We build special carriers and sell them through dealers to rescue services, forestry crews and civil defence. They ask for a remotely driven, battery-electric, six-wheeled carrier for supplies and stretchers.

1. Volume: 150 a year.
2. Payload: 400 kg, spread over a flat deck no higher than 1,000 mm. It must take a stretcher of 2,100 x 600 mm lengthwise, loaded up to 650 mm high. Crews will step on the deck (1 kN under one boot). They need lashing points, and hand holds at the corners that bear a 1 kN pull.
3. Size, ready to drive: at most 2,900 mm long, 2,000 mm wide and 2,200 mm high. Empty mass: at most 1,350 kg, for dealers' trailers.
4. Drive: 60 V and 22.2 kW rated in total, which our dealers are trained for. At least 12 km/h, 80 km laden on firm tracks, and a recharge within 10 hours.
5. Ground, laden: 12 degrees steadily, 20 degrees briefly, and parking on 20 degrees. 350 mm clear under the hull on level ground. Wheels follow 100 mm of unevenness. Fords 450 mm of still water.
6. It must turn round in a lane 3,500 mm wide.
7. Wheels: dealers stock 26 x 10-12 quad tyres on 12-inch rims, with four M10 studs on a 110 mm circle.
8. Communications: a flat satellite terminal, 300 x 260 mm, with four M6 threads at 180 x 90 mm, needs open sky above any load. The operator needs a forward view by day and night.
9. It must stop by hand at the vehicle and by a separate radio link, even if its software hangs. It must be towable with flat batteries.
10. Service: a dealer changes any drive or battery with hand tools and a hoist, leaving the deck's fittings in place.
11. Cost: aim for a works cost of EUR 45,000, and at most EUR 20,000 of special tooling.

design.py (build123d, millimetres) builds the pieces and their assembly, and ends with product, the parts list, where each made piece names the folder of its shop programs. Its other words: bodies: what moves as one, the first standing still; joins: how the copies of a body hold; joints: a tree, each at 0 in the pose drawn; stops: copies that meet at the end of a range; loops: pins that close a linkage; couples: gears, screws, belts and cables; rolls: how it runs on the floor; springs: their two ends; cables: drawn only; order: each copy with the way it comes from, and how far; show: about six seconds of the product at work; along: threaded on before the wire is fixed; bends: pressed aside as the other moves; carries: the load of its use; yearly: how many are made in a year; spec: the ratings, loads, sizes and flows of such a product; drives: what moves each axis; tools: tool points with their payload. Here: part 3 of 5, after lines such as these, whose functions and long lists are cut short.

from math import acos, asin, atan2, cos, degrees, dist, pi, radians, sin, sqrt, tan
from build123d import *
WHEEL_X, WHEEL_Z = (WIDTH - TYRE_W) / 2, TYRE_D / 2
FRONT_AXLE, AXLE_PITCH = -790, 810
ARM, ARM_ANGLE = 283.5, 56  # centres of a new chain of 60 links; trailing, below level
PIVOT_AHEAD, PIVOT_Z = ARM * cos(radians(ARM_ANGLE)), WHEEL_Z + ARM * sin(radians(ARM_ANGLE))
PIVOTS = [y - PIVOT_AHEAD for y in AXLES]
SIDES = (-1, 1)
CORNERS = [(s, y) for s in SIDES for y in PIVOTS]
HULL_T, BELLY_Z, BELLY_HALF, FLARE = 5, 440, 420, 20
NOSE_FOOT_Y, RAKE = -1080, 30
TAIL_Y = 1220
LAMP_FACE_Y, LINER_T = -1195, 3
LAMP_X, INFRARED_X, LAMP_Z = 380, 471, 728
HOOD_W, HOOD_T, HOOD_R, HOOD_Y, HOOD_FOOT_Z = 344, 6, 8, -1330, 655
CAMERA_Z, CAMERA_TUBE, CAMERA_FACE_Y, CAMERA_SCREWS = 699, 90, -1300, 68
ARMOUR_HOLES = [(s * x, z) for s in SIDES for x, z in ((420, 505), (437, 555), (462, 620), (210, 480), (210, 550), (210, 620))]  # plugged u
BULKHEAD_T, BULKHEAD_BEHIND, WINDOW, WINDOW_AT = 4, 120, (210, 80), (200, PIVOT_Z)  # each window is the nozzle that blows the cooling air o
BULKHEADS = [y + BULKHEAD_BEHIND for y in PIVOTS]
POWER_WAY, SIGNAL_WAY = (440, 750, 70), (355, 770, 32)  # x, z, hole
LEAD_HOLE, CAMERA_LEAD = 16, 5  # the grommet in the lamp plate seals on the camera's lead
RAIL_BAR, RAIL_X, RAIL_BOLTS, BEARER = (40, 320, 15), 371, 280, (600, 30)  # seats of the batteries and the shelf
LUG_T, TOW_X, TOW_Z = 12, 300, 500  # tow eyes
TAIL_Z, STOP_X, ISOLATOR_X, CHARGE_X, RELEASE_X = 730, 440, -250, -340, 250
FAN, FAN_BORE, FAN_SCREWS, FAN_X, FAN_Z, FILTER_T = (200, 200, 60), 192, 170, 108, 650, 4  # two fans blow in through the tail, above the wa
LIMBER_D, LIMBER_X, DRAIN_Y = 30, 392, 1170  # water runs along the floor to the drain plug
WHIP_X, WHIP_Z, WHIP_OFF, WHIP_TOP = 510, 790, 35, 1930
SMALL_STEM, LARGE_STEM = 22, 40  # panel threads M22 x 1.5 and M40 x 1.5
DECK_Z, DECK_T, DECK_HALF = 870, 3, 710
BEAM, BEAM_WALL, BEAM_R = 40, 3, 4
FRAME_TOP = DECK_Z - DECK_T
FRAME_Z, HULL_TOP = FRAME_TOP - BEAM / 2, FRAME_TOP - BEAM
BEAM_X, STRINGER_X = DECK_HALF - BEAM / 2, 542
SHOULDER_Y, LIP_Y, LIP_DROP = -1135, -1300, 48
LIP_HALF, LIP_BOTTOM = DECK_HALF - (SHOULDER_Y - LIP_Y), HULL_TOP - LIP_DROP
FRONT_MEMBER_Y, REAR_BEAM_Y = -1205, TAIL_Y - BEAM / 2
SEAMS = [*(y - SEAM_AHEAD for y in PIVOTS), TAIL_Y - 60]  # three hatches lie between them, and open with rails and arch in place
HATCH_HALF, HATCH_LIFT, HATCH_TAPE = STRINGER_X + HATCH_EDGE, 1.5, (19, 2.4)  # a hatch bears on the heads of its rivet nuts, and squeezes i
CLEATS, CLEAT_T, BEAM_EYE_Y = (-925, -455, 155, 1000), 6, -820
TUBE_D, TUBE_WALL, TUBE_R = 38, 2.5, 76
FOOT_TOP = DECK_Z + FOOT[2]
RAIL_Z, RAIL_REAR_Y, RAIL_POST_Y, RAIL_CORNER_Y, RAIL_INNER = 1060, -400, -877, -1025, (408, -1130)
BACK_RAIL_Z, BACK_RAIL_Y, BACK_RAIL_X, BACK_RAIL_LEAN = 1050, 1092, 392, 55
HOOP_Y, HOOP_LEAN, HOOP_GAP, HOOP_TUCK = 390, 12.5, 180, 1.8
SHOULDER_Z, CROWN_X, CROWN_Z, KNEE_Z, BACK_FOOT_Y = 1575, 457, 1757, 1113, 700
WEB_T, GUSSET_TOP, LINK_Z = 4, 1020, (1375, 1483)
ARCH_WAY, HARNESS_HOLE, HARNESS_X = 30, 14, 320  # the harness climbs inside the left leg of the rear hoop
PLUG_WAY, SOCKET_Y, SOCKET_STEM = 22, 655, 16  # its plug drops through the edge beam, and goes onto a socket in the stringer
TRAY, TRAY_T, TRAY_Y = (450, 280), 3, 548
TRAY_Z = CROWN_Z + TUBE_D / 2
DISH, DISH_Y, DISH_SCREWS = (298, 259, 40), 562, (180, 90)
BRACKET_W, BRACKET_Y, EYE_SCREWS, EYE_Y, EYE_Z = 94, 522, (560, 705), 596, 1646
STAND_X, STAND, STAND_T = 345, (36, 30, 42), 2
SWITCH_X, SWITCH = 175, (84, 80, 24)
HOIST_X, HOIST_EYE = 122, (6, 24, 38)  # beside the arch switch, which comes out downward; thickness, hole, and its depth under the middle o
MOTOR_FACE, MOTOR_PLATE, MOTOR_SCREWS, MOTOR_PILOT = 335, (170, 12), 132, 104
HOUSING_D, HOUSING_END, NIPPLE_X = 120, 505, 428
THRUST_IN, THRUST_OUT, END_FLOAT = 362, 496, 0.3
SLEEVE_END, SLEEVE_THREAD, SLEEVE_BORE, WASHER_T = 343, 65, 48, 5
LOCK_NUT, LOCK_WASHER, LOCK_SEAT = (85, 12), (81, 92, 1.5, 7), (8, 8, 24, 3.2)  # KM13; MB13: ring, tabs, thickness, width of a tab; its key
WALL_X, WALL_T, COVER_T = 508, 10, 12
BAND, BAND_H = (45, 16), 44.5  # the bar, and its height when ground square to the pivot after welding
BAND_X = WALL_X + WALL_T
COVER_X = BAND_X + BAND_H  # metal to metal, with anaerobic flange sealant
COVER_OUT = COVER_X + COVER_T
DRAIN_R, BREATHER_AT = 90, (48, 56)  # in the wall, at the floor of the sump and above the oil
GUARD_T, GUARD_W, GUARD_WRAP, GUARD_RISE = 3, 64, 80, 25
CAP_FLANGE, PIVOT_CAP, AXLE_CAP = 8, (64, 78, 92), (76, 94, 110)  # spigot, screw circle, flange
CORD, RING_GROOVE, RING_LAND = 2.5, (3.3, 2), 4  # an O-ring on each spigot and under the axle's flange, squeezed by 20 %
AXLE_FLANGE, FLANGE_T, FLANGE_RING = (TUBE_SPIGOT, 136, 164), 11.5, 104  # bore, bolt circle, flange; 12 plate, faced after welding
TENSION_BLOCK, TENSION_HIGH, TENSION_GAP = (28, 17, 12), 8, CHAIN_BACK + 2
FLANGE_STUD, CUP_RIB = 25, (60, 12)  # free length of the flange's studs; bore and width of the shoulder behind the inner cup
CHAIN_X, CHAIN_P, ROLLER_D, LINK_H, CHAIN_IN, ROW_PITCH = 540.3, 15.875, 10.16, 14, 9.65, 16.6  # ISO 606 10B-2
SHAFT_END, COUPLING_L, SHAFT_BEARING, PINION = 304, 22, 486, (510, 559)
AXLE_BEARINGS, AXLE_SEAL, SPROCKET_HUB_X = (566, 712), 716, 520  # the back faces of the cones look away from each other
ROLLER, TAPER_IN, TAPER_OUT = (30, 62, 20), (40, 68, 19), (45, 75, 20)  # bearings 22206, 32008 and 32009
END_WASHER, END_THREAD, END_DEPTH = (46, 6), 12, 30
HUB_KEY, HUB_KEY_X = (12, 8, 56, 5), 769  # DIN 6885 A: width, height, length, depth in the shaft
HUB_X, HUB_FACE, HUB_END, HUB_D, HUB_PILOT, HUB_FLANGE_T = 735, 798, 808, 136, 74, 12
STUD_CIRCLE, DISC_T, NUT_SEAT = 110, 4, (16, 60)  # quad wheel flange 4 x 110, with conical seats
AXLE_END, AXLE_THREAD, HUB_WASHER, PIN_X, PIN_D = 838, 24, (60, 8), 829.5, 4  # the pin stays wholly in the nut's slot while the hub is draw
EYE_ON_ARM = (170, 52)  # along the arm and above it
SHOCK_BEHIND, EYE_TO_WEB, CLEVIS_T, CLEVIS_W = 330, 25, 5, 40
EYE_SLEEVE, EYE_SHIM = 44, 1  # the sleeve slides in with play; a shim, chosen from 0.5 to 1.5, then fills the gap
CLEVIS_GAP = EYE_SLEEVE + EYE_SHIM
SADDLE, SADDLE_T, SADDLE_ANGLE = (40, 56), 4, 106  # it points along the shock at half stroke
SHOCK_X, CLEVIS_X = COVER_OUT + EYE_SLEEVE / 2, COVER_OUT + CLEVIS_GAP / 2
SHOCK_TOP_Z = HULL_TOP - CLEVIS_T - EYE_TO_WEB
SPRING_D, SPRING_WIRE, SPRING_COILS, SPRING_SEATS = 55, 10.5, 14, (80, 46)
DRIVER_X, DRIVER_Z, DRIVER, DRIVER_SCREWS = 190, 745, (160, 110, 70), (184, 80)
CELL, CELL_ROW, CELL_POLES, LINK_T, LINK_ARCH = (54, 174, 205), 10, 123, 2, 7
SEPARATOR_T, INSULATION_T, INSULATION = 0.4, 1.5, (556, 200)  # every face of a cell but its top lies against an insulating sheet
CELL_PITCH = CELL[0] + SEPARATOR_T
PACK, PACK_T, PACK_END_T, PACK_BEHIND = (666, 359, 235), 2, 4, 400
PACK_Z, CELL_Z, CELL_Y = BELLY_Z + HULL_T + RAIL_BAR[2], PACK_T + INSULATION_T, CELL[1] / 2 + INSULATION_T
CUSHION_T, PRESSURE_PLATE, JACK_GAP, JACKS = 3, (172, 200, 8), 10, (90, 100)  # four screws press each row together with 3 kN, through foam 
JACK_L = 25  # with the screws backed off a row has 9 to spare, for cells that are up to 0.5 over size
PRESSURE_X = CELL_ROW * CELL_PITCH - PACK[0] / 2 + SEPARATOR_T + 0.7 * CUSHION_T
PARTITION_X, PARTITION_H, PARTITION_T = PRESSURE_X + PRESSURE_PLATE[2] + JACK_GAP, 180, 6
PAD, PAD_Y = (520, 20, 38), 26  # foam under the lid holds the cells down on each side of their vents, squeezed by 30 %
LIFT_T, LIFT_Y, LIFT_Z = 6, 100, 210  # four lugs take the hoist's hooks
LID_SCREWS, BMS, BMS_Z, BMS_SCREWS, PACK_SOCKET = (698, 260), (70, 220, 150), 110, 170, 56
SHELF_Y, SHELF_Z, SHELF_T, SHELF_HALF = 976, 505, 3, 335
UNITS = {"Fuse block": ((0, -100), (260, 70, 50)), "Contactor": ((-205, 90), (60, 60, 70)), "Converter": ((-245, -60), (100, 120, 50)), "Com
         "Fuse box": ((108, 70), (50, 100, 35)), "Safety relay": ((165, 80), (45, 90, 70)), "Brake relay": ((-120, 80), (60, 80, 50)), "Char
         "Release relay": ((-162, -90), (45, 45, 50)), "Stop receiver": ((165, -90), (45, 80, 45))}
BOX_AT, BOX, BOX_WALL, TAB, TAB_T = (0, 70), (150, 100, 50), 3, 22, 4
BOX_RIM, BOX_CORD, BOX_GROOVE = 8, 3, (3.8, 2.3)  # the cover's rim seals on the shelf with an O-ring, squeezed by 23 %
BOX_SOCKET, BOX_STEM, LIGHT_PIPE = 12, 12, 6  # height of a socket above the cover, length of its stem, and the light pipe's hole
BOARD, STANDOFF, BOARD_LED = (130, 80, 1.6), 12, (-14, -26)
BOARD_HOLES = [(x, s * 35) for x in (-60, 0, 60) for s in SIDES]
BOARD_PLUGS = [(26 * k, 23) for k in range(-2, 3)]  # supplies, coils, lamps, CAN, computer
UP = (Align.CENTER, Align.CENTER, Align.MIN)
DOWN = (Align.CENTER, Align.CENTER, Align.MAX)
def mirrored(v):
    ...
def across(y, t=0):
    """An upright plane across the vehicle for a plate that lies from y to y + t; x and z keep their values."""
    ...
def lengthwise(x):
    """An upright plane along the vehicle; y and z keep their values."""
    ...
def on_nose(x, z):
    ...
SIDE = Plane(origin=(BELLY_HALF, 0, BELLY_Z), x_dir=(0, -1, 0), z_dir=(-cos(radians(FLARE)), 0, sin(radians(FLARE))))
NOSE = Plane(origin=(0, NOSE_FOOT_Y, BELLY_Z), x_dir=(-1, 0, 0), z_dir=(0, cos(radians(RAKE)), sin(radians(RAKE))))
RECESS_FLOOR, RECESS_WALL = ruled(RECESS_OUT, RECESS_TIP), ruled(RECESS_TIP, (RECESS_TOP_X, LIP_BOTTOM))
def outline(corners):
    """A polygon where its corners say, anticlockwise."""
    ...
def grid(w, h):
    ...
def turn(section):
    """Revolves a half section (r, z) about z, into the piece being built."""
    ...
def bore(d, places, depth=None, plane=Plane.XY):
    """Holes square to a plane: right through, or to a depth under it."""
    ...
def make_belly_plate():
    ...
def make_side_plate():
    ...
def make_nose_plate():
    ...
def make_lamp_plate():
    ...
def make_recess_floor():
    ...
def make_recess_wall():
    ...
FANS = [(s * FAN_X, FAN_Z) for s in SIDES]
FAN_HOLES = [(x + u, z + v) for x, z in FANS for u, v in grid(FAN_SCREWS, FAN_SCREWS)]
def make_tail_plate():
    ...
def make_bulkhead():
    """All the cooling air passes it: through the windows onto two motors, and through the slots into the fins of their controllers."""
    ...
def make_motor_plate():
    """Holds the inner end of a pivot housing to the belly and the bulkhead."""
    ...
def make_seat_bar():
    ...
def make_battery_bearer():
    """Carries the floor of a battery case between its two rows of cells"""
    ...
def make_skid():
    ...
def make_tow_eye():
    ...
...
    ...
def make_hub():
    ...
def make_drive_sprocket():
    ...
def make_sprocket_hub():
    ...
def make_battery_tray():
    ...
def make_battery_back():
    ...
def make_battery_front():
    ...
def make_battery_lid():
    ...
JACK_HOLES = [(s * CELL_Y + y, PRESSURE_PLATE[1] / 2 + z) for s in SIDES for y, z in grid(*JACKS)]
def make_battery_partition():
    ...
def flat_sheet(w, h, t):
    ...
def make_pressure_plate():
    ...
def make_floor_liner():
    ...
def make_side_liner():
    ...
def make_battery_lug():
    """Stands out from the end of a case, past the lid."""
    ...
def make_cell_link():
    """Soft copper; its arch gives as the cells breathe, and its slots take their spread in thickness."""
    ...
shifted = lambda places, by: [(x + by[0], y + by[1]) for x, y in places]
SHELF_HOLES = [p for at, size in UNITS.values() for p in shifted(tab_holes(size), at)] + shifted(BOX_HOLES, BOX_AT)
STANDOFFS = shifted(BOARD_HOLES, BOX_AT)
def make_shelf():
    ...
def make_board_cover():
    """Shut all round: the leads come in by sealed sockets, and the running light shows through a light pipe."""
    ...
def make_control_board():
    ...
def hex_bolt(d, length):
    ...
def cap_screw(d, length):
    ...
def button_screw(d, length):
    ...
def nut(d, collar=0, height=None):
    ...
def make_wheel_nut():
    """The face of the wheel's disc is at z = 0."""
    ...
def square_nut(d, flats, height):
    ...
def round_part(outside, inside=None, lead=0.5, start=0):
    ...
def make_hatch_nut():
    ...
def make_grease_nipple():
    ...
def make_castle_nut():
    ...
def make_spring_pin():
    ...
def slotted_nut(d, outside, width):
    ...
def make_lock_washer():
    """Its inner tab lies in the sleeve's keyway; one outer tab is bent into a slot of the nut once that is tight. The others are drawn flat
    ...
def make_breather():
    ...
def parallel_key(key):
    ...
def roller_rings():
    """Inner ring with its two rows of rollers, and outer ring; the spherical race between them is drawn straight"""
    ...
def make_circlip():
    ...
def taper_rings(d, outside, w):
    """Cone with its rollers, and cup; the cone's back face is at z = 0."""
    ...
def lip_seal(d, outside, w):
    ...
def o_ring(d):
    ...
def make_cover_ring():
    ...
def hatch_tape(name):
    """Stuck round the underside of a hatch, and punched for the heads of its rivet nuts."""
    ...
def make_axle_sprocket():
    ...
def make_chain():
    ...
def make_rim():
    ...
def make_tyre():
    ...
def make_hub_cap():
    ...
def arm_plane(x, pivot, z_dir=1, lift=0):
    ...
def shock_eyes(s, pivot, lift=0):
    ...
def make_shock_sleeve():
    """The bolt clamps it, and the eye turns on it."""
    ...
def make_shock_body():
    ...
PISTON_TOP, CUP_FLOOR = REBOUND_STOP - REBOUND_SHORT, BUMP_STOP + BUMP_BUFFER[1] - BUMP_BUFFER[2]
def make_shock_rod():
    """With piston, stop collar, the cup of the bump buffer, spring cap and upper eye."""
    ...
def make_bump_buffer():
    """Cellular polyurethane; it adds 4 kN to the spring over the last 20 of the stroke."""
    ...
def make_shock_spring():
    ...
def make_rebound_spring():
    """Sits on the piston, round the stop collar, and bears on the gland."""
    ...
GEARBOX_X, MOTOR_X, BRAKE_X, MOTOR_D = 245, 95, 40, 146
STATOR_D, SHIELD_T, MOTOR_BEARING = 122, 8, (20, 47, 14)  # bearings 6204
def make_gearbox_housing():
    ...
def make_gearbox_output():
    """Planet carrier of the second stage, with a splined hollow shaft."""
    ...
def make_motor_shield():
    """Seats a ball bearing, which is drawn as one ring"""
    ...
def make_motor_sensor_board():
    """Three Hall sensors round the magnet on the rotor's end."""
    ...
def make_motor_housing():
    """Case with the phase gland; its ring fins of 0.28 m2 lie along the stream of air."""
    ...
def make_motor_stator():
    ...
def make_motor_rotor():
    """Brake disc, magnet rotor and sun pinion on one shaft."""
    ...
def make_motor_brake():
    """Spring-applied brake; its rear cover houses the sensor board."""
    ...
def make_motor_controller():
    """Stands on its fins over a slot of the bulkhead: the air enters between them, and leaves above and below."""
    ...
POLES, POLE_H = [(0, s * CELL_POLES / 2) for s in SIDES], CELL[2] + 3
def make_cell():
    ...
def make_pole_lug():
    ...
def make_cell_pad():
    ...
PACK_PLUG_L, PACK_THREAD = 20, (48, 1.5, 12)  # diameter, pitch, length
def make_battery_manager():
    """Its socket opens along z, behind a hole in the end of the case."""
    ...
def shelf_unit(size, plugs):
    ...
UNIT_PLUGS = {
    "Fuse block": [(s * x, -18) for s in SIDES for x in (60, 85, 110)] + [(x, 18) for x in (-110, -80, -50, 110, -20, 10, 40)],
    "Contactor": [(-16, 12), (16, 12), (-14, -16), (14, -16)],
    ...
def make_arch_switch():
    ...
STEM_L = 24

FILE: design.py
def panel_unit(stem, body, hollow=None):
    """Bears on the panel at z = 0; its threaded stem points to -z."""
    return round_part([(stem, 0), *body], hollow and [(0, hollow[1]), (hollow[0], body[-1][1])], 1.5, -STEM_L)


def lens(d, z, height):
    with BuildPart() as part:
        turn([(0, z), (d / 2, z), (d / 2, z + height * 0.6), (d / 3, z + height * 0.9), (0, z + height)])
    return part.part


def make_infrared_lens():
    """With the boss of its emitter in the middle."""
    with BuildPart() as part:
        add(lens(56, 8, 5))
        add(lens(12, 8, 7))
    return part.part


def make_nose_camera():
    with BuildPart() as part:
        with BuildSketch():
            RectangleRounded(CAMERA_SCREWS + 16, CAMERA_SCREWS + 16, 8)
        extrude(amount=3)
        Cylinder(37, 34, align=UP)
        fillet(part.edges().sort_by(Axis.Z)[-1], 18)
        Cylinder(10, 20, align=DOWN)
        bore(28, [(0, 0)], 3, Plane.XY.offset(34))
        bore(4.5, grid(CAMERA_SCREWS, CAMERA_SCREWS))
    return part.part


EYE_DROP = BRACKET_Z - TRAY_T - EYE_Z


def make_arch_camera():
    """Hangs from z = 0 and looks along -y."""
    face = across(EYE_Y)
    with BuildPart() as part:
        with BuildSketch():
            with Locations((0, sum(EYE_SCREWS) / 2)):
                RectangleRounded(BRACKET_W - 6, EYE_SCREWS[1] - EYE_SCREWS[0] + 24, 12)
        extrude(amount=-TAB_T)
        with BuildSketch(across(EYE_Y + 6)):
            add(outline([(-50, -TAB_T), (50, -TAB_T), (37.5, -EYE_DROP - 6), (-37.5, -EYE_DROP - 6)]))
            with Locations((0, -EYE_DROP)):
                Circle(38)
        extrude(amount=-84)
        with BuildSketch(Plane.YZ):
            with Locations((EYE_Y + 90, -TAB_T)):
                Rectangle(110, 2 * EYE_DROP, align=(Align.CENTER, Align.MAX))
            with Locations((EYE_Y + 22, -TAB_T)):
                Ellipse(69, EYE_DROP + 38, mode=Mode.SUBTRACT)
        extrude(amount=BRACKET_W, both=True, mode=Mode.SUBTRACT)
        with Locations(face.location * Pos(0, -EYE_DROP)):
            Cylinder(36, 14)
            Cylinder(29, 22)
        bore(36, [(0, -EYE_DROP)], 3, face.offset(11))
        bore(6.6, [(0, y) for y in EYE_SCREWS])
    return part.part


def make_satellite_antenna():
    w, d, h = DISH
    with BuildPart() as part:
        extrude(Plane.YZ * outline([(DISH_Y, 0), (DISH_Y + d, 0), (DISH_Y + d, h - 14), (DISH_Y + 3, h)]), w / 2, both=True)
        fillet([e for e in part.edges() if abs(e.tangent_at().Z) > 0.9], 8)
        with Locations(DISH_HOLES):
            Cylinder(3, 12, align=UP, mode=Mode.SUBTRACT)
    return part.part


def grommet(hole, t, way=None):
    lip = round(1.11 * hole)
    return round_part([(lip, 0), (hole, t), (lip, t + 2)], [(way or hole - 5, t + 2)], 0.5, -2)


def make_isolator():
    with BuildPart() as part:
        add(panel_unit(LARGE_STEM, [(60, 10), (32, 20)]))
        with BuildSketch(Plane.XY.offset(20)):
            SlotOverall(64, 14)
        extrude(amount=16)
    return part.part


def make_whip_antenna():
    """An elbow base with its coaxial socket in the stem, a spring foot and a glass-fibre rod; up is -y."""
    with BuildPart() as part:
        add(panel_unit(SMALL_STEM, [(48, 8), (32, WHIP_OFF + 16)]))
        with Locations(Pos(0, 0, WHIP_OFF) * Rot(90, 0, 0)):
            add(round_part([(26, 60), (30, 150), (20, 420), (17, WHIP_TOP - WHIP_Z)], None, 3))
    return part.part


def make_fan():
    """The impeller is drawn as one with its frame"""
    hub = 40
    with BuildPart() as part:
        with BuildSketch():
            RectangleRounded(*FAN[:2], 8)
            Circle(FAN_BORE / 2, mode=Mode.SUBTRACT)
        extrude(amount=FAN[2])
        Cylinder(hub, FAN[2], align=UP)
        with PolarLocations(0, 2, angular_range=180):
            Box(FAN[0] - 2, 6, 5, align=UP)
        with PolarLocations((hub + FAN_BORE / 2) / 2 - 4, 7), Locations(Pos(0, 0, FAN[2] / 2 + 3) * Rot(40, 0, 0)):
            Box(FAN_BORE / 2 - hub + 2, 36, 2)
        bore(6.6, grid(FAN_SCREWS, FAN_SCREWS))
    return part.part


def make_fan_filter():
    """A slotted cowl against rain and fingers; the washable mat behind its slots isn't drawn"""
    with BuildPart() as part:
        with BuildSketch():
            RectangleRounded(FAN[0] + 10, FAN[1] + 10, 10)
        extrude(amount=FILTER_T)
        Cylinder(FAN_BORE / 2 + 5, 30, align=UP)
        Cylinder(FAN_BORE / 2, 26, align=UP, mode=Mode.SUBTRACT)
        with BuildSketch(Plane.XY.offset(26)):
            with GridLocations(0, 12, 1, 15):
                Rectangle(FAN_BORE, 8)
            Circle(FAN_BORE / 2 - 1, mode=Mode.INTERSECT)
        extrude(amount=4, mode=Mode.SUBTRACT)
        bore(6.6, grid(FAN_SCREWS, FAN_SCREWS))
    return part.part


SOCKET_L, SOCKET_COLLAR, COUPLER_L, ARCH_PLUG_L = BEAM + 14, 4, 10, 45


def make_arch_socket():
    """Bears on the outer wall of the stringer at z = 0."""
    return round_part([(SOCKET_STEM, 0), (24, SOCKET_COLLAR), (12, SOCKET_COLLAR + COUPLER_L)], None, 0.5, -SOCKET_L)


def make_board_socket():
    """Bears on the board's cover at z = 0; its pigtail is plugged onto the header under it."""
    return round_part([(SOCKET_STEM, 0), (21, SOCKET_COLLAR), (14, BOX_SOCKET)], None, 0.5, -BOX_STEM)


def make_light_pipe():
    return round_part([(4, -BOX_WALL - 2), (LIGHT_PIPE + 0.04, 0), (10, 2)], None, 0.5, -34)


def make_arch_plug():
    return round_part([(17, 14), (15, ARCH_PLUG_L - 10), (10, ARCH_PLUG_L)], [(12, COUPLER_L + 1), (0, ARCH_PLUG_L)], 0.5)


# Where the copies stand

def at(origin, z_dir=(0, 0, 1), x_dir=None):
    return Plane(origin=origin, x_dir=x_dir or ((0, 1, 0) if abs(Vector(z_dir).X) > 0.9 else (1, 0, 0)), z_dir=z_dir).location


def either_side(plane, t):
    """A flat piece drawn for the left side, and the same piece turned over for the right."""
    return [at(mirrored(plane.origin + plane.z_dir * t), -mirrored(plane.z_dir), mirrored(plane.x_dir)), plane.location]


def flat(station, t, place=Pos()):
    """A flat piece of each arm."""
    return [arm_plane(station if s > 0 else -station - t, y).location * place for s, y in CORNERS]


def outward(station, *points, way=1):
    """Round pieces of each arm with their z outward, at points of the arm's plane."""
    return [at(arm_plane(s * station, y).from_local_coords(p), (way * s, 0, 0), arm_plane(0, y).x_dir) for s, y in CORNERS for p in points or [(0, 0)]]


def inward(station, *points):
    return outward(station, *points, way=-1)


def along_y(x, y, z=FRAME_Z):
    return Pos(x, y, z) * Rot(0, 0, 90)


def corner_place(s):
    start, end = (v if s > 0 else mirrored(v) for v in (CORNER_START, CORNER_END))
    along = (end - start).normalized()
    return at(start, along.cross(Vector(0, 0, 1).cross(along)), along)


def each(places, *inner):
    return [a * b for a in places for b in inner]


def dotted(points, z=0):
    return [Pos(x, y, z) for x, y in points]


SHAFT_AT = outward(0)
MOTORS = [at((0, y, PIVOT_Z), (s, 0, 0), (0, 0, 1)) for s, y in CORNERS]
MOTOR_ENDS = each(MOTORS, Pos(0, 0, MOTOR_X), Pos(0, 0, GEARBOX_X) * Rot(180, 0, 0))
SHOCKS = [at(low, high - low, (1, 0, 0)) for low, high in (shock_eyes(s, y) for s, y in CORNERS)]
SHOCK_TOPS = lambda station, way=1: [at((s * station, y + SHOCK_BEHIND, SHOCK_TOP_Z), (way * s, 0, 0), (0, 0, -1)) for s, y in CORNERS]
CHEEK = CLEVIS_GAP / 2 + CLEVIS_T
BULKHEAD_PLANES = [across(y - BULKHEAD_T / 2, BULKHEAD_T).location for y in BULKHEADS]
DRIVERS = [across(y + BULKHEAD_BEHIND - BULKHEAD_T / 2).location * Pos(s * DRIVER_X, DRIVER_Z) for s, y in CORNERS]
PACK_YS = [y + PACK_BEHIND for y in PIVOTS[:2]]
PACKS = [Pos(0, y, PACK_Z) * Rot(0, 0, 90 - 90 * s) for s, y in zip(SIDES, PACK_YS)]
CELL_XS = [-PACK[0] / 2 + SEPARATOR_T / 2 + CELL_PITCH * (k + 0.5) for k in range(CELL_ROW)]
POLE_Z, LINER_X = CELL_Z + POLE_H, (INSULATION[0] - PACK[0]) / 2
in_rows = lambda *xs: each(PACKS, *(lengthwise(x).location * Pos(s * CELL_Y, CELL_Z) for s in SIDES for x in xs))
LINKS_AT = each(PACKS, *(Pos(CELL_XS[k] + CELL_PITCH / 2, s * (CELL_Y + (-1) ** k * CELL_POLES / 2), POLE_Z) for s in SIDES for k in range(CELL_ROW - 1)), Pos(CELL_XS[0], 0, POLE_Z) * Rot(0, 0, 90))
BMS_AT = at((PACK[0] / 2, 0, BMS_Z), (1, 0, 0))
SHELF = Pos(0, SHELF_Y, SHELF_Z)
BOARD_AT, BOX_TOP = SHELF * Pos(*BOX_AT, STANDOFF - SHELF_T), SHELF * Pos(*BOX_AT, BOX[2])
OUTRIGGER_YS = [y + SHOCK_BEHIND for y in PIVOTS] + [SHOULDER_Y + 60, HOOP_Y, BACK_FOOT_Y]
LAMPS, INFRAREDS = ([across(LAMP_FACE_Y).location * Pos(s * x, LAMP_Z) for s in SIDES] for x in (LAMP_X, INFRARED_X))

on_tail = lambda x, z=TAIL_Z: at((x, TAIL_Y, z), (0, 1, 0))
FRONT_STOPS = dotted(FRONT_STOP_HOLES, DECK_Z)
STOPS, ISOLATOR, CHARGER, RELEASE, WHIP = [on_tail(s * STOP_X) for s in SIDES], on_tail(ISOLATOR_X), on_tail(CHARGE_X), on_tail(RELEASE_X), on_tail(WHIP_X, WHIP_Z)
ARCH_SOCKET = at((STRINGER_X + BEAM / 2, SOCKET_Y, FRAME_Z), (1, 0, 0))
behind = lambda t: Pos(0, 0, -t) * Rot(180, 0, 0)
NOSE_CAMERA = across(CAMERA_FACE_Y).location * Pos(0, CAMERA_Z)
ARCH_CAMERA = Pos(0, 0, BRACKET_Z - TRAY_T)
STAND_AT = Pos(STAND_X, CROWN_Y, TRAY_Z)
ON_FEET = [Pos(0, 0, FOOT_TOP)]
RAIL_FEET = [p for s in SIDES for p in (*(along_y(s * BEAM_X, y, DECK_Z) for y in SIDE_FEET), Pos(s * RAIL_INNER[0], FRONT_MEMBER_Y, DECK_Z), Pos(s * BACK_RAIL_X, REAR_BEAM_Y, DECK_Z))]
SEATS = [*PACK_YS, SHELF_Y]
LUGS_AT = each(PACKS, *(Pos(CELL_XS[-1], s * (CELL_Y - CELL_POLES / 2), POLE_Z) for s in SIDES))
ON_FRAME, HATCH_Z = [Pos(0, 0, FRAME_TOP)], FRAME_TOP + HATCH_LIFT
HATCHES = [Pos(0, y, HATCH_Z) for y in (0, AXLE_PITCH, 0)]
HOUSINGS = each(MOTORS, Pos(0, 0, MOTOR_FACE))
STIFFENER_YS = [(a + b) / 2 for a, b in zip(BULKHEADS, SEAMS[1:])]
TENSION_X, TENSION_L = ARM - AXLE_FLANGE[2] / 2, 30
# Pieces on the tension screw, with their z up the arm and their y outward
on_tension = lambda back: each(outward(COVER_OUT + TENSION_HIGH, (TENSION_X - back, 0)), at((0, 0, 0), (-1, 0, 0), (0, -1, 0)))

PLACES = {
    "Belly plate": [Pos(0, 0, BELLY_Z)],
    "Side plate": either_side(SIDE, HULL_T),
    "Nose plate": [NOSE.location],
    "Lamp plate": [across(LAMP_FACE_Y, BULKHEAD_T).location],
    "Recess floor": either_side(RECESS_FLOOR, LINER_T),
    "Recess wall": either_side(RECESS_WALL, LINER_T),
    "Tail plate": [across(TAIL_Y).location],
    "Bulkhead": BULKHEAD_PLANES,
    "Motor plate": [lengthwise(MOTOR_FACE if s > 0 else -MOTOR_FACE - MOTOR_PLATE[1]).location * Pos(y, PIVOT_Z) for s, y in CORNERS],
    "Pivot housing": HOUSINGS,
    "Grease nipple": each(HOUSINGS, NIPPLE.location),
    "Seat bar": [Pos(s * RAIL_X, y, BELLY_Z + HULL_T) for y in SEATS for s in SIDES],
    "Battery bearer": [Pos(0, y, BELLY_Z + HULL_T) for y in PACK_YS],
    "Seat dowel": [Pos(s * RAIL_X, y, BELLY_Z + HULL_T) for y in SEATS for s in SIDES],
    "Drain nut": [Pos(0, DRAIN_Y, BELLY_Z) * behind(0)], "Drain plug": [Pos(0, DRAIN_Y, BELLY_Z) * behind(9.5)],
    "Skid": [lengthwise(s * (BELLY_HALF - LUG_T / 2) - LUG_T / 2).location * Pos(NOSE_FOOT_Y, BELLY_Z) for s in SIDES],
    "Tow eye": [lengthwise(s * TOW_X - LUG_T / 2).location * Pos(TAIL_Y, TOW_Z) for s in SIDES],
    "Tow gusset": [lengthwise(s * TOW_X - LUG_T / 2).location * Pos(TAIL_Y - HULL_T, BELLY_Z + HULL_T) for s in SIDES],
    "Camera mount": [along_y(0, CAMERA_FACE_Y + HULL_T, CAMERA_Z)],
    "Camera plate": [NOSE_CAMERA * Pos(0, 0, -HULL_T)],
    "Camera hood": [Pos(0, HOOD_Y, LIP_BOTTOM)],
    "Right stringer": [along_y(-STRINGER_X, 0)],
    "Left stringer": [along_y(STRINGER_X, 0)],
    "Front member": [Pos(0, FRONT_MEMBER_Y, FRAME_Z)],
    "Cross member": [Pos(0, y, FRAME_Z) for y in BULKHEADS],
    "Seam member": [Pos(0, y, FRAME_Z) for y in SEAMS[1:-1]],
    "End member": [Pos(0, SEAMS[0], FRAME_Z), Pos(0, SEAMS[-1], FRAME_Z) * Rot(0, 0, 180)],
    "Rear beam": [Pos(0, REAR_BEAM_Y, FRAME_Z)],
    "Outrigger": [Pos(s * (STRINGER_X + BEAM / 2), y, FRAME_Z) * Rot(0, 0, 90 - 90 * s) for s in SIDES for y in OUTRIGGER_YS],
    "Right beam": [along_y(-BEAM_X, 0)],
    "Left beam": [along_y(BEAM_X, 0)],
    "Right corner": [corner_place(-1)],
    "Left corner": [corner_place(1)],
    "Lip beam": [Pos(0, CORNER_END.Y, CORNER_END.Z)],
    "Cleat": [Pos(s * DECK_HALF, y, HULL_TOP) * Rot(0, 0, 90 - 90 * s) * across(-CLEAT_T / 2, CLEAT_T).location for s in SIDES for y in CLEATS],
    "Clevis": SHOCK_TOPS(CLEVIS_X),
    "Weld nut": SHOCK_TOPS(CLEVIS_X - CHEEK, -1),
    "Foot boss": dotted(FOOT_HOLES, DECK_Z),
    "Hatch ledge": [Pos(s * INNER_HALF, y, HATCH_Z - BEAM) * Rot(0, 0, 90 + 90 * s) for s in SIDES for y in STIFFENER_YS],
    "Armour screw": [NOSE.location * Pos(*on_nose(*p)) * Rot(180, 0, 0) for p in ARMOUR_HOLES],
    "Front deck": ON_FRAME, "Right deck": ON_FRAME, "Left deck": ON_FRAME, "Rear strip": ON_FRAME,
    "Long hatch": HATCHES[:2], "Long tape": HATCHES[:2], "Rear hatch": HATCHES[2:], "Rear tape": HATCHES[2:],
    "Hatch stiffener": [Pos(0, y, HATCH_Z - BEAM / 2) for y in STIFFENER_YS],
    "Hatch nut": dotted(DECK_SCREWS, FRAME_TOP),
    "Lip facet": either_side(FACET_PLANE, DECK_T),
    "Deck screw": dotted(DECK_SCREWS, HATCH_Z + DECK_T),
    "Right rail": ON_FEET, "Left rail": ON_FEET, "Right back rail": ON_FEET, "Left back rail": ON_FEET, "Front hoop": ON_FEET, "Rear hoop": ON_FEET,
    "Rail post": [at((s * BEAM_X, RAIL_POST_Y, FOOT_TOP), (0, 1, 0), (0, 0, 1)) for s in SIDES],
    "Rail foot": RAIL_FEET,
    "Arch foot": [along_y(s * BEAM_X, ARCH_FOOT_Y, DECK_Z) for s in SIDES],
    "Foot bolt": dotted(FOOT_HOLES, FOOT_TOP),
    "Arch gusset": either_side(WEB, WEB_T),
    "Arch link": either_side(WEB, WEB_T),
    "Antenna tray": [Pos(0, 0, TRAY_Z)],
    "Camera bracket": [Pos(0, 0, BRACKET_Z)],
    "Antenna stand": [STAND_AT],
    "Hoist eye": [lengthwise(s * HOIST_X - HOIST_EYE[0] / 2).location * Pos(CROWN_Y, CROWN_Z) for s in SIDES],
    "Satellite antenna": [Pos(0, 0, TRAY_Z + TRAY_T)],
    "Position antenna": [STAND_AT * Pos(0, 0, STAND[2] + STAND_T)],
    "Antenna nut": [STAND_AT * Pos(0, 0, STAND[2]) * Rot(180, 0, 0)],
    "Arch switch": [Pos(SWITCH_X, SWITCH_Y, TRAY_Z) * Rot(180, 0, 0)],
    "Arch camera": [ARCH_CAMERA],
    "Arch lens": [ARCH_CAMERA * across(EYE_Y).location * Pos(0, -EYE_DROP)],
    "Arch screw": each(dotted(DISH_HOLES, TRAY_Z) + dotted(SWITCH_HOLES, TRAY_Z - TAB_T) + dotted([(0, y) for y in EYE_SCREWS], BRACKET_Z - TRAY_T - TAB_T), Rot(180, 0, 0)),
    "Arch nut": dotted(SWITCH_HOLES, TRAY_Z + TRAY_T) + dotted([(0, y) for y in EYE_SCREWS], BRACKET_Z),
    "Nose camera": [NOSE_CAMERA], "Nose lens": [NOSE_CAMERA],
    "Camera screw": each([NOSE_CAMERA], *dotted(grid(CAMERA_SCREWS, CAMERA_SCREWS), 3)),
    "Lamp": LAMPS, "Lamp lens": LAMPS, "Infrared lamp": INFRAREDS, "Infrared lens": INFRAREDS,
    "Stop button": STOPS + FRONT_STOPS, "Isolator": [ISOLATOR], "Charge socket": [CHARGER], "Release socket": [RELEASE], "Whip antenna": [WHIP],
    "Fan": [on_tail(*p) * behind(HULL_T) for p in FANS], "Fan filter": [on_tail(*p) for p in FANS],
    "Fan screw": [on_tail(*p) * Pos(0, 0, FILTER_T) for p in FAN_HOLES], "Fan nut": [on_tail(*p) * behind(HULL_T + FAN[2]) for p in FAN_HOLES],
    "Small panel nut": each(LAMPS + INFRAREDS, behind(BULKHEAD_T)) + each([*STOPS, RELEASE, WHIP], behind(HULL_T)) + each(FRONT_STOPS, behind(DECK_T)),
    "Large panel nut": each([ISOLATOR, CHARGER], behind(HULL_T)),
    "Power grommet": each(BULKHEAD_PLANES, *(Pos(s * POWER_WAY[0], POWER_WAY[1]) for s in SIDES)),
    "Signal grommet": each(BULKHEAD_PLANES, *(Pos(s * SIGNAL_WAY[0], SIGNAL_WAY[1]) for s in SIDES)),
    "Lead grommet": [across(LAMP_FACE_Y, BULKHEAD_T).location * Pos(0, CAMERA_Z)],
    "Harness bush": [at((HARNESS_X, CROWN_Y + HOOP_GAP - TUBE_D / 2, CROWN_Z), (0, -1, 0))],
    "Harness grommet": [Pos(BEAM_X, BACK_FOOT_Y, z) for z in (HULL_TOP, FRAME_TOP - BEAM_WALL)],
    "Arch socket": [ARCH_SOCKET], "Arch plug": [ARCH_SOCKET * Pos(0, 0, SOCKET_COLLAR)], "Socket nut": [ARCH_SOCKET * behind(BEAM)],
    "Pivot bush": outward(BUSH_IN) + inward(BUSH_OUT),
    "Pivot seal": inward(HOUSING_END),
    "Pivot sleeve": outward(SLEEVE_END),
    "Thrust washer": outward(WASHER_X),
    "Seal ring": outward(THRUST_OUT),
    "Lock washer": inward(WASHER_X),
    "Pivot nut": inward(LOCK_X),
    "Arm wall": flat(WALL_X, WALL_T),
    "Right arm band": [arm_plane(-BAND_X - BAND_H, y).location for y in PIVOTS],
    "Left arm band": [arm_plane(BAND_X, y).location for y in PIVOTS],
    "Arm guard": flat(WALL_X, GUARD_W),
    "Arm cover": flat(COVER_X, COVER_T),
    "Shock saddle": [at(arm_plane(s * COVER_OUT, y).from_local_coords(EYE_ON_ARM), (s, 0, 0), arm_plane(0, y, lift=SADDLE_ANGLE).x_dir) for s, y in CORNERS],
    "Tension block": on_tension(TENSION_GAP), "Tension nut": on_tension(TENSION_GAP + TENSION_BLOCK[2]), "Tension screw": on_tension(TENSION_L),
    "Axle tube": outward(COVER_X, HUB_AT),
    "Axle flange": outward(COVER_OUT, HUB_AT),
    "Flange ring": outward(COVER_OUT + RING_GROOVE[1] / 2, HUB_AT),
    "Flange washer": outward(FLANGE_OUT, *FLANGE_STUDS), "Flange nut": outward(FLANGE_OUT + 2, *FLANGE_STUDS), "Flange stud": outward(COVER_OUT, *FLANGE_STUDS),
    "Cover bolt": outward(COVER_OUT, *COVER_BOLTS),
    "Dowel": outward(BAND_X + BAND_H - DOWEL_DEPTH + 2, *DOWELS),
    "Pivot cap": outward(COVER_X),
    "Axle cap": outward(AXLE_CAP_X, CASE_AT),
    "Pivot ring": outward(RING_X[0] + RING_GROOVE[0] / 2), "Axle ring": outward(RING_X[1] + RING_GROOVE[0] / 2, CASE_AT),
    "Pivot cap screw": outward(COVER_OUT + CAP_FLANGE, *cap_holes(PIVOT_CAP)),
    "Axle cap screw": inward(WALL_X - CAP_FLANGE, *cap_holes(AXLE_CAP, CASE_AT)),
    "Oil plug": outward(PIVOT_CAP_X) + inward(AXLE_CAP_X, CASE_AT) + inward(WALL_X, DRAIN_AT),  # filler, level and drain
    "Breather": inward(WALL_X, BREATHER_AT),
    "Drive shaft": outward(SHAFT_END),
    "Drive sprocket": each(outward(PINION[0]), Rot(0, 0, 180)),
    "Roller bearing inner": outward(SHAFT_BEARING), "Roller bearing outer": outward(SHAFT_BEARING),
    "Circlip": outward(SHAFT_COLLAR),
    "Shaft seal": outward(SLEEVE_END),
    "Chain": flat(CHAIN_X, 0),
    "Axle": outward(AXLE_X, HUB_AT),
    "Axle shim": outward(SPROCKET_HUB_X, HUB_AT),
    "End washer": outward(PINION[1]) + inward(SPROCKET_HUB_X, HUB_AT),
    "End screw": outward(PINION[1] + END_WASHER[1]) + inward(SPROCKET_HUB_X - END_WASHER[1], HUB_AT),
    "Hub key": each(outward(0, HUB_AT), key_plane(HUB_SEAT, HUB_KEY, HUB_KEY_X).location),
    "Sprocket hub": outward(SPROCKET_HUB_X, HUB_AT),
    "Axle sprocket": outward(TEETH_X[0], HUB_AT),
    "Inner cone": outward(AXLE_BEARINGS[0], HUB_AT), "Inner cup": outward(AXLE_BEARINGS[0], HUB_AT),
    "Outer cone": inward(AXLE_BEARINGS[1], HUB_AT), "Outer cup": inward(AXLE_BEARINGS[1], HUB_AT),
    "Hub seal": inward(AXLE_SEAL + HUB_SEAL[2], HUB_AT),
    "Hub": outward(HUB_X, HUB_AT),
    "Mud shield": outward(MUD_X, HUB_AT),
    "Wheel stud": inward(HUB_FACE - HUB_FLANGE_T, *shifted(STUDS, HUB_AT)),
    "Hub washer": outward(HUB_END, HUB_AT),
    "Castle nut": outward(HUB_END + HUB_WASHER[1], HUB_AT),
    "Spring pin": each(outward(PIN_X, HUB_AT), Rot(0, 90, 0)),
    "Hub cap": outward(HUB_FACE + DISC_T, HUB_AT),
    "Rim": outward(WHEEL_X, HUB_AT),
    "Tyre": [at((s * WHEEL_X, y + PIVOT_AHEAD, WHEEL_Z), (s, 0, 0), (0, 0, -1)) for s, y in CORNERS],
    "Wheel nut": outward(HUB_FACE + DISC_T, *shifted(STUDS, HUB_AT)),
    "Shock body": SHOCKS, "Shock rod": SHOCKS, "Bump buffer": SHOCKS, "Rebound spring": each(SHOCKS, Pos(0, 0, PISTON_TOP)),
    "Shock sleeve": outward(SHOCK_X, EYE_ON_ARM) + SHOCK_TOPS(SHOCK_X),
    "Shock shim": outward(COVER_OUT + EYE_SLEEVE, EYE_ON_ARM) + SHOCK_TOPS(COVER_OUT + EYE_SLEEVE),
    "Shock spring": each(SHOCKS, Pos(0, 0, SPRING_SEATS[0])),
    "Upper shock bolt": SHOCK_TOPS(CLEVIS_X + CHEEK),
    "Lower shock bolt": outward(COVER_OUT + CLEVIS_GAP + SADDLE_T, EYE_ON_ARM),
    "Gearbox housing": MOTORS, "Gearbox output": SHAFT_AT, "Motor housing": MOTORS, "Motor stator": MOTORS, "Motor rotor": MOTORS, "Motor brake": MOTORS,
    "Motor shield": MOTOR_ENDS, "Motor bearing": MOTOR_ENDS, "Motor sensor board": each(MOTORS, Pos(0, 0, BRAKE_X + 6)),
    "Motor screw": each(MOTORS, *(p * Rot(180, 0, 0) for p in dotted(grid(MOTOR_SCREWS, MOTOR_SCREWS), MOTOR_FACE - 12))),
    "Motor controller": DRIVERS,
    "Controller screw": each(DRIVERS, *dotted(grid(*DRIVER_SCREWS), 6)),
    "Controller nut": each(DRIVERS, *(p * behind(BULKHEAD_T) for p in dotted(grid(*DRIVER_SCREWS)))),
    "Battery tray": PACKS, "Battery front": PACKS, "Battery back": each(PACKS, Rot(0, 0, 180)), "Battery lid": each(PACKS, Pos(0, 0, PACK[2])),
    "Battery lug": each(PACKS, *(Rot(0, 0, 90 - 90 * end) * across(s * LIFT_Y - LIFT_T / 2, LIFT_T).location * Pos(PACK[0] / 2 + PACK_END_T, LIFT_Z) for end in SIDES for s in SIDES)),
    "Floor liner": each(PACKS, Pos(LINER_X, -CELL_Y - CELL[1] / 2, PACK_T)),
    "Side liner": each(PACKS, *(across(y, INSULATION_T).location * Pos(LINER_X, z) for y, z in ((PACK_T - PACK[1] / 2, 2 * PACK_T), (PACK[1] / 2 - CELL_Z, 2 * PACK_T), (-INSULATION_T, CELL_Z), (0, CELL_Z)))),
    "Cell": each(PACKS, *(Pos(x, s * CELL_Y, CELL_Z) for s in SIDES for x in CELL_XS)),
    "Cell separator": in_rows(*(CELL_PITCH * k - PACK[0] / 2 for k in range(CELL_ROW + 1))),
    "Cell cushion": in_rows(PRESSURE_X - CUSHION_T), "Pressure plate": in_rows(PRESSURE_X),
    "Jack screw": each(PACKS, *(lengthwise(PARTITION_X - JACK_GAP + JACK_L).location * Pos(y, PACK_T + z) for y, z in JACK_HOLES)),
    "Cell link": LINKS_AT,
    "Pole lug": LUGS_AT,
    "Pole screw": each(PACKS, *(Pos(x, s * (CELL_Y + y), POLE_Z + LINK_T) for s in SIDES for x in CELL_XS for _, y in POLES if x < CELL_XS[-1] or y > 0)),
    "Lug screw": each(LUGS_AT, Pos(0, 0, LINK_T)),
    "Battery partition": each(PACKS, lengthwise(PARTITION_X).location * Pos(0, PACK_T)),
    "Cell pad": each(PACKS, *(Pos(sum(CELL_XS) / CELL_ROW, s * CELL_Y + side * PAD_Y, PACK[2]) for s in SIDES for side in SIDES)),
    "Battery manager": each(PACKS, BMS_AT),
    "Battery plug": each(PACKS, BMS_AT),
    "Manager screw": each(PACKS, *(BMS_AT * Pos(s * BMS_SCREWS / 2, 0, PACK_END_T) for s in SIDES)),
    "Lid screw": each(PACKS, *dotted(grid(*LID_SCREWS), PACK[2] + PACK_T)),
    "Lid nut": each(PACKS, *(p * behind(PACK_END_T) for p in dotted(grid(*LID_SCREWS), PACK[2]))),
    "Seat bolt": each([Pos(0, y, PACK_Z + t) for y, t in zip(SEATS, (PACK_END_T, PACK_END_T, SHELF_T))], *dotted(grid(2 * RAIL_X, RAIL_BOLTS))),
    "Shelf": [Pos(0, SHELF_Y, PACK_Z)],
    **{name: [SHELF * Pos(*place)] for name, (place, size) in UNITS.items()},
    "Standoff": each([SHELF], *dotted(STANDOFFS, -SHELF_T)),
    "Control board": [BOARD_AT],
    "Board screw": each([BOARD_AT], *dotted(BOARD_HOLES, BOARD[2])),
    "Board cover": [SHELF * Pos(*BOX_AT)],
    "Cover ring": [SHELF * Pos(*BOX_AT, BOX_GROOVE[1] / 2)],
    "Board socket": each([BOX_TOP], *dotted(BOARD_PLUGS)), "Board socket nut": each([BOX_TOP], *(p * behind(BOX_WALL) for p in dotted(BOARD_PLUGS))),
    "Light pipe": [BOX_TOP * Pos(*BOARD_LED)],
    "Shelf screw": each([SHELF], *dotted(SHELF_HOLES, TAB_T)),
    "Shelf nut": each([SHELF], *(p * behind(SHELF_T) for p in dotted(SHELF_HOLES))),
}


def copies(name, piece):
    return [place * piece for place in PLACES[name]]


if __name__ == "__main__":
    m6, weld_nut, spherical, inner_taper, outer_taper = button_screw(6, 12), square_nut(6, 10, 5), roller_rings(), taper_rings(*TAPER_IN), taper_rings(*TAPER_OUT)
    assembly = Compound(children=[
        *copies("Belly plate", make_belly_plate()),  # Belly plate
        *copies("Side plate", make_side_plate()),  # Side plate
        *copies("Nose plate", make_nose_plate()),  # Nose plate
        *copies("Lamp plate", make_lamp_plate()),  # Lamp plate
        *copies("Recess floor", make_recess_floor()),  # Recess floor
        *copies("Recess wall", make_recess_wall()),  # Recess wall
        *copies("Tail plate", make_tail_plate()),  # Tail plate
        *copies("Bulkhead", make_bulkhead()),  # Bulkhead
        *copies("Motor plate", make_motor_plate()),  # Motor plate
        *copies("Pivot housing", make_pivot_housing()),  # Pivot housing
        *copies("Grease nipple", make_grease_nipple()),  # Grease nipple
        *copies("Seat bar", make_seat_bar()),  # Seat bar
        *copies("Battery bearer", make_battery_bearer()),  # Battery bearer
        *copies("Seat dowel", round_part([(8, 24)], None, 0.8)),  # Seat dowel
        *copies("Drain nut", square_nut(12, 19, 9.5)),  # Drain nut
        *copies("Drain plug", hex_bolt(12, 12)),  # Drain plug
        *copies("Skid", make_skid()),  # Skid
        *copies("Tow eye", make_tow_eye()),  # Tow eye
        *copies("Tow gusset", make_tow_gusset()),  # Tow gusset
        *copies("Camera mount", make_camera_mount()),  # Camera mount
        *copies("Camera plate", make_camera_plate()),  # Camera plate
        *copies("Camera hood", make_camera_hood()),  # Camera hood
        *copies("Right stringer", make_right_stringer()),  # Right stringer
        *copies("Left stringer", make_left_stringer()),  # Left stringer
        *copies("Front member", make_front_member()),  # Front member
        *copies("Cross member", make_cross_member()),  # Cross member
        *copies("Seam member", make_seam_member()),  # Seam member
        *copies("End member", make_end_member()),  # End member
        *copies("Rear beam", make_rear_beam()),  # Rear beam
        *copies("Outrigger", make_outrigger()),  # Outrigger
        *copies("Right beam", make_right_beam()),  # Right beam
        *copies("Left beam", make_left_beam()),  # Left beam
        *copies("Right corner", make_right_corner()),  # Right corner
        *copies("Left corner", make_left_corner()),  # Left corner
        *copies("Lip beam", make_lip_beam()),  # Lip beam
        *copies("Cleat", make_cleat()),  # Cleat
        *copies("Clevis", make_clevis()),  # Clevis
        *copies("Weld nut", square_nut(12, 19, 9.5)),  # Weld nut
        *copies("Foot boss", make_foot_boss()),  # Foot boss
        *copies("Hatch ledge", make_hatch_ledge()),  # Hatch ledge
        *copies("Armour screw", button_screw(6, 8)),  # Armour screw
        *copies("Front deck", make_front_deck()),  # Front deck
        *copies("Right deck", make_right_deck()),  # Right deck
        *copies("Left deck", make_left_deck()),  # Left deck
        *copies("Rear strip", make_rear_strip()),  # Rear strip
        *copies("Long hatch", make_long_hatch()),  # Long hatch
        *copies("Long tape", hatch_tape("long_hatch")),  # Long tape
        *copies("Rear hatch", make_rear_hatch()),  # Rear hatch
        *copies("Rear tape", hatch_tape("rear_hatch")),  # Rear tape
        *copies("Hatch stiffener", make_hatch_stiffener()),  # Hatch stiffener
        *copies("Hatch nut", make_hatch_nut()),  # Hatch nut
        *copies("Lip facet", make_lip_facet()),  # Lip facet
        *copies("Deck screw", button_screw(6, 16)),  # Deck screw
        *copies("Right rail", make_right_rail()),  # Right rail
        *copies("Left rail", make_left_rail()),  # Left rail
        *copies("Right back rail", make_right_back_rail()),  # Right back rail
        *copies("Left back rail", make_left_back_rail()),  # Left back rail
        *copies("Front hoop", make_front_hoop()),  # Front hoop
        *copies("Rear hoop", make_rear_hoop()),  # Rear hoop
        *copies("Rail post", make_rail_post()),  # Rail post
        *copies("Rail foot", make_rail_foot()),  # Rail foot
        *copies("Arch foot", make_arch_foot()),  # Arch foot
        *copies("Foot bolt", button_screw(8, 25)),  # Foot bolt
        *copies("Arch gusset", make_arch_gusset()),  # Arch gusset

        *copies("Arch link", make_arch_link()),  # Arch link
        *copies("Antenna tray", make_antenna_tray()),  # Antenna tray
        *copies("Camera bracket", make_camera_bracket()),  # Camera bracket
        *copies("Antenna stand", make_antenna_stand()),  # Antenna stand
        *copies("Hoist eye", make_hoist_eye()),  # Hoist eye
        *copies("Satellite antenna", make_satellite_antenna()),  # Satellite antenna
        *copies("Position antenna", panel_unit(12, [(44, 8), (30, 16)])),  # Position antenna
        *copies("Antenna nut", nut(12, height=6)),  # Antenna nut
        *copies("Arch switch", make_arch_switch()),  # Arch switch
        *copies("Arch camera", make_arch_camera()),  # Arch camera
        *copies("Arch lens", lens(36, 8, 5)),  # Arch lens
        *copies("Arch screw", m6),  # Arch screw
        *copies("Arch nut", weld_nut),  # Arch nut
        *copies("Nose camera", make_nose_camera()),  # Nose camera
        *copies("Nose lens", lens(28, 31, 4)),  # Nose lens
        *copies("Camera screw", button_screw(4, 10)),  # Camera screw
        *copies("Lamp", panel_unit(SMALL_STEM, [(45, 14)], (32, 9))),  # Lamp
        *copies("Lamp lens", lens(32, 9, 6)),  # Lamp lens
        *copies("Infrared lamp", panel_unit(SMALL_STEM, [(68, 14)], (56, 8))),  # Infrared lamp
        *copies("Infrared lens", make_infrared_lens()),  # Infrared lens
        *copies("Stop button", panel_unit(SMALL_STEM, [(40, 14), (24, 22), (44, 36)])),  # Stop button
        *copies("Isolator", make_isolator()),  # Isolator
        *copies("Charge socket", panel_unit(LARGE_STEM, [(58, 8), (50, 30)])),  # Charge socket
        *copies("Release socket", panel_unit(SMALL_STEM, [(36, 6), (30, 24)])),  # Release socket
        *copies("Whip antenna", make_whip_antenna()),  # Whip antenna
        *copies("Fan", make_fan()),  # Fan
        *copies("Fan filter", make_fan_filter()),  # Fan filter
        *copies("Fan screw", cap_screw(6, 80)),  # Fan screw
        *copies("Fan nut", nut(6, 1.8)),  # Fan nut
        *copies("Small panel nut", slotted_nut(SMALL_STEM, 32, 6)),  # Small panel nut
        *copies("Large panel nut", slotted_nut(LARGE_STEM, 52, 6)),  # Large panel nut
        *copies("Power grommet", grommet(POWER_WAY[2], BULKHEAD_T)),  # Power grommet
        *copies("Signal grommet", grommet(SIGNAL_WAY[2], BULKHEAD_T)),  # Signal grommet
        *copies("Lead grommet", grommet(LEAD_HOLE, BULKHEAD_T, CAMERA_LEAD)),  # Lead grommet
        *copies("Harness bush", round_part([(HARNESS_HOLE + 0.4, 0), (20, 10)], [(8, 0), (6, 10)], 0.5, -5)),  # Harness bush
        *copies("Harness grommet", grommet(PLUG_WAY, BEAM_WALL, 6)),  # Harness grommet
        *copies("Arch socket", make_arch_socket()),  # Arch socket
        *copies("Arch plug", make_arch_plug()),  # Arch plug
        *copies("Socket nut", nut(SOCKET_STEM, height=8)),  # Socket nut
        *copies("Pivot bush", make_pivot_bush()),  # Pivot bush
        *copies("Pivot seal", lip_seal(*PIVOT_SEAL)),  # Pivot seal
        *copies("Pivot sleeve", make_pivot_sleeve()),  # Pivot sleeve
        *copies("Thrust washer", make_thrust_washer()),  # Thrust washer
        *copies("Seal ring", make_seal_ring()),  # Seal ring
        *copies("Lock washer", make_lock_washer()),  # Lock washer
        *copies("Pivot nut", slotted_nut(SLEEVE_THREAD, *LOCK_NUT)),  # Pivot nut
        *copies("Arm wall", make_arm_wall()),  # Arm wall
        *copies("Right arm band", make_right_arm_band()),  # Right arm band
        *copies("Left arm band", make_left_arm_band()),  # Left arm band
        *copies("Arm guard", make_arm_guard()),  # Arm guard
        *copies("Arm cover", make_arm_cover()),  # Arm cover
        *copies("Shock saddle", make_shock_saddle()),  # Shock saddle
        *copies("Tension block", make_tension_block()),  # Tension block
        *copies("Tension nut", nut(8, height=4)),  # Tension nut
        *copies("Tension screw", hex_bolt(8, TENSION_L)),  # Tension screw
        *copies("Axle tube", make_axle_tube()),  # Axle tube
        *copies("Axle flange", make_axle_flange()),  # Axle flange
        *copies("Flange ring", o_ring(FLANGE_RING)),  # Flange ring
        *copies("Flange washer", round_part([(20, 2)], [(10.5, 2)], 0)),  # Flange washer
        *copies("Flange stud", round_part([(10, FLANGE_STUD)], None, 0.6, -COVER_T)),  # Flange stud
        *copies("Flange nut", nut(10)),  # Flange nut
        *copies("Cover bolt", hex_bolt(8, 25)),  # Cover bolt
        *copies("Dowel", round_part([(8, 20)], None, 0.8)),  # Dowel
        *copies("Pivot cap", make_pivot_cap()),  # Pivot cap
        *copies("Axle cap", make_axle_cap()),  # Axle cap
        *copies("Pivot ring", o_ring(PIVOT_CAP[0] - 2 * RING_GROOVE[1])),  # Pivot ring
        *copies("Axle ring", o_ring(AXLE_CAP[0] - 2 * RING_GROOVE[1])),  # Axle ring
        *copies("Pivot cap screw", cap_screw(6, 16)),  # Pivot cap screw
        *copies("Axle cap screw", cap_screw(6, 16)),  # Axle cap screw
        *copies("Oil plug", hex_bolt(10, 10)),  # Oil plug
        *copies("Breather", make_breather()),  # Breather
        *copies("Drive shaft", make_drive_shaft()),  # Drive shaft
        *copies("Drive sprocket", make_drive_sprocket()),  # Drive sprocket
        *copies("Roller bearing inner", spherical[0]),  # Roller bearing inner
        *copies("Roller bearing outer", spherical[1]),  # Roller bearing outer
        *copies("Circlip", make_circlip()),  # Circlip
        *copies("Shaft seal", lip_seal(*SHAFT_SEAL)),  # Shaft seal
        *copies("Chain", make_chain()),  # Chain
        *copies("Axle", make_axle()),  # Axle
        *copies("Axle shim", make_axle_shim()),  # Axle shim
        *copies("End washer", make_end_washer()),  # End washer
        *copies("End screw", hex_bolt(END_THREAD, 30)),  # End screw
        *copies("Hub key", parallel_key(HUB_KEY)),  # Hub key
        *copies("Sprocket hub", make_sprocket_hub()),  # Sprocket hub
        *copies("Axle sprocket", make_axle_sprocket()),  # Axle sprocket
        *copies("Inner cone", inner_taper[0]),  # Inner cone
        *copies("Inner cup", inner_taper[1]),  # Inner cup
        *copies("Outer cone", outer_taper[0]),  # Outer cone
        *copies("Outer cup", outer_taper[1]),  # Outer cup
        *copies("Hub seal", lip_seal(*HUB_SEAL)),  # Hub seal
        *copies("Hub", make_hub()),  # Hub
        *copies("Mud shield", make_mud_shield()),  # Mud shield
        *copies("Wheel stud", hex_bolt(10, 30)),  # Wheel stud
        *copies("Hub washer", round_part([HUB_WASHER], [(25, HUB_WASHER[1])], 0)),  # Hub washer
        *copies("Castle nut", make_castle_nut()),  # Castle nut
        *copies("Spring pin", make_spring_pin()),  # Spring pin
        *copies("Hub cap", make_hub_cap()),  # Hub cap
        *copies("Rim", make_rim()),  # Rim
        *copies("Tyre", make_tyre()),  # Tyre
        *copies("Wheel nut", make_wheel_nut()),  # Wheel nut
        *copies("Shock body", make_shock_body()),  # Shock body
        *copies("Shock rod", make_shock_rod()),  # Shock rod
        *copies("Bump buffer", make_bump_buffer()),  # Bump buffer
        *copies("Rebound spring", make_rebound_spring()),  # Rebound spring
        *copies("Shock sleeve", make_shock_sleeve()),  # Shock sleeve
        *copies("Shock shim", round_part([(18, EYE_SHIM)], [(12.1, EYE_SHIM)], 0)),  # Shock shim
        *copies("Shock spring", make_shock_spring()),  # Shock spring
        *copies("Upper shock bolt", hex_bolt(12, 65)),  # Upper shock bolt
        *copies("Lower shock bolt", hex_bolt(12, 60)),  # Lower shock bolt
        *copies("Gearbox housing", make_gearbox_housing()),  # Gearbox housing
        *copies("Gearbox output", make_gearbox_output()),  # Gearbox output
        *copies("Motor housing", make_motor_housing()),  # Motor housing
        *copies("Motor stator", make_motor_stator()),  # Motor stator
        *copies("Motor rotor", make_motor_rotor()),  # Motor rotor
        *copies("Motor brake", make_motor_brake()),  # Motor brake
        *copies("Motor shield", make_motor_shield()),  # Motor shield
        *copies("Motor bearing", round_part([(MOTOR_BEARING[1], MOTOR_BEARING[2])], [(MOTOR_BEARING[0] + 0.06, MOTOR_BEARING[2])], 1)),  # Motor bearing
        *copies("Motor sensor board", make_motor_sensor_board()),  # Motor sensor board
        *copies("Motor screw", cap_screw(10, 25)),  # Motor screw
        *copies("Motor controller", make_motor_controller()),  # Motor controller
        *copies("Controller screw", button_screw(6, 16)),  # Controller screw
        *copies("Controller nut", weld_nut),  # Controller nut
        *copies("Battery tray", make_battery_tray()),  # Battery tray
        *copies("Battery front", make_battery_front()),  # Battery front
        *copies("Battery back", make_battery_back()),  # Battery back
        *copies("Battery lid", make_battery_lid()),  # Battery lid
        *copies("Battery lug", make_battery_lug()),  # Battery lug
        *copies("Floor liner", make_floor_liner()),  # Floor liner
        *copies("Side liner", make_side_liner()),  # Side liner
        *copies("Cell", make_cell()),  # Cell
        *copies("Cell separator", flat_sheet(CELL[1], CELL[2], SEPARATOR_T)),  # Cell separator
        *copies("Cell cushion", flat_sheet(*PRESSURE_PLATE[:2], CUSHION_T)),  # Cell cushion
        *copies("Pressure plate", make_pressure_plate()),  # Pressure plate
        *copies("Jack screw", hex_bolt(8, JACK_L)),  # Jack screw
        *copies("Cell link", make_cell_link()),  # Cell link
        *copies("Pole lug", make_pole_lug()),  # Pole lug
        *copies("Pole screw", button_screw(6, 10)),  # Pole screw
        *copies("Lug screw", button_screw(6, 10)),  # Lug screw
        *copies("Battery partition", make_battery_partition()),  # Battery partition
        *copies("Cell pad", make_cell_pad()),  # Cell pad
        *copies("Battery manager", make_battery_manager()),  # Battery manager
        *copies("Battery plug", round_part([(PACK_THREAD[0], 0), (PACK_SOCKET, PACK_PLUG_L)], None, 1, -PACK_THREAD[2])),  # Battery plug
        *copies("Manager screw", m6),  # Manager screw
        *copies("Lid screw", m6),  # Lid screw
        *copies("Lid nut", weld_nut),  # Lid nut
        *copies("Seat bolt", hex_bolt(8, 16)),  # Seat bolt
        *copies("Shelf", make_shelf()),  # Shelf
        *copies("Fuse block", shelf_unit(UNITS["Fuse block"][1], UNIT_PLUGS["Fuse block"])),  # Fuse block
        *copies("Contactor", shelf_unit(UNITS["Contactor"][1], UNIT_PLUGS["Contactor"])),  # Contactor
        *copies("Converter", shelf_unit(UNITS["Converter"][1], UNIT_PLUGS["Converter"])),  # Converter
        *copies("Computer", shelf_unit(UNITS["Computer"][1], UNIT_PLUGS["Computer"])),  # Computer
        *copies("Fuse box", shelf_unit(UNITS["Fuse box"][1], UNIT_PLUGS["Fuse box"])),  # Fuse box
        *copies("Safety relay", shelf_unit(UNITS["Safety relay"][1], UNIT_PLUGS["Safety relay"])),  # Safety relay
        *copies("Brake relay", shelf_unit(UNITS["Brake relay"][1], UNIT_PLUGS["Brake relay"])),  # Brake relay
        *copies("Charge relay", shelf_unit(UNITS["Charge relay"][1], UNIT_PLUGS["Charge relay"])),  # Charge relay
        *copies("Release relay", shelf_unit(UNITS["Release relay"][1], UNIT_PLUGS["Release relay"])),  # Release relay
        *copies("Stop receiver", shelf_unit(UNITS["Stop receiver"][1], UNIT_PLUGS["Stop receiver"])),  # Stop receiver
        *copies("Standoff", round_part([(4.2, STANDOFF)], [(3, STANDOFF)], 0)),  # Standoff
        *copies("Control board", make_control_board()),  # Control board
        *copies("Board screw", button_screw(3, 6)),  # Board screw
        *copies("Board cover", make_board_cover()),  # Board cover
        *copies("Cover ring", make_cover_ring()),  # Cover ring
        *copies("Board socket", make_board_socket()),  # Board socket
        *copies("Board socket nut", slotted_nut(SOCKET_STEM, 22, 4)),  # Board socket nut
        *copies("Light pipe", make_light_pipe()),  # Light pipe
        *copies("Shelf screw", m6),  # Shelf screw
        *copies("Shelf nut", weld_nut),  # Shelf nut
    ])


# The product

def every(piece):
    return [f"{piece}-{k + 1}" for k in range(len(PLACES[piece]))]


def share(piece, k, parts=len(CORNERS)):
    """The copies of a piece that belong to corner k, or to part k of some other number."""
    each_has = len(PLACES[piece]) // parts
    return every(piece)[k * each_has:(k + 1) * each_has]


def own(k):
    """Names the copy of a piece at corner k; use counts its further uses there."""
    def name(piece, use=0):
        if piece == "Arm band":
            return f"{'Left' if k >= len(PIVOTS) else 'Right'} arm band-{k % len(PIVOTS) + 1}"
        return f"{piece}-{k + 1 + use * len(CORNERS)}"
    return name


def made(material, finish, *pieces):
    return {p: {"folder": p.lower().replace(" ", "_"), "material": material, "finish": finish} for p in pieces}


def bought(name, finish, material, grams, **more):
    return {"bought": name, "finish": finish, "material": material, "grams": grams, **more}


def standard(name, finish="zinc steel"):
    return {"bought": name, "finish": finish}


def thread(male, d, pitch, start, end, xy=(0, 0)):
    return {"male": male, "d": d, "pitch": pitch, "from": [*xy, start], "to": [*xy, end]}


def stem(d):
    return {"threads": [thread(True, d, 1.5, 0, -STEM_L)]}


S235, S355, BLACK, DARK = "mild steel S235", "structural steel S355", "#1d1e20 paint", "blackened steel"
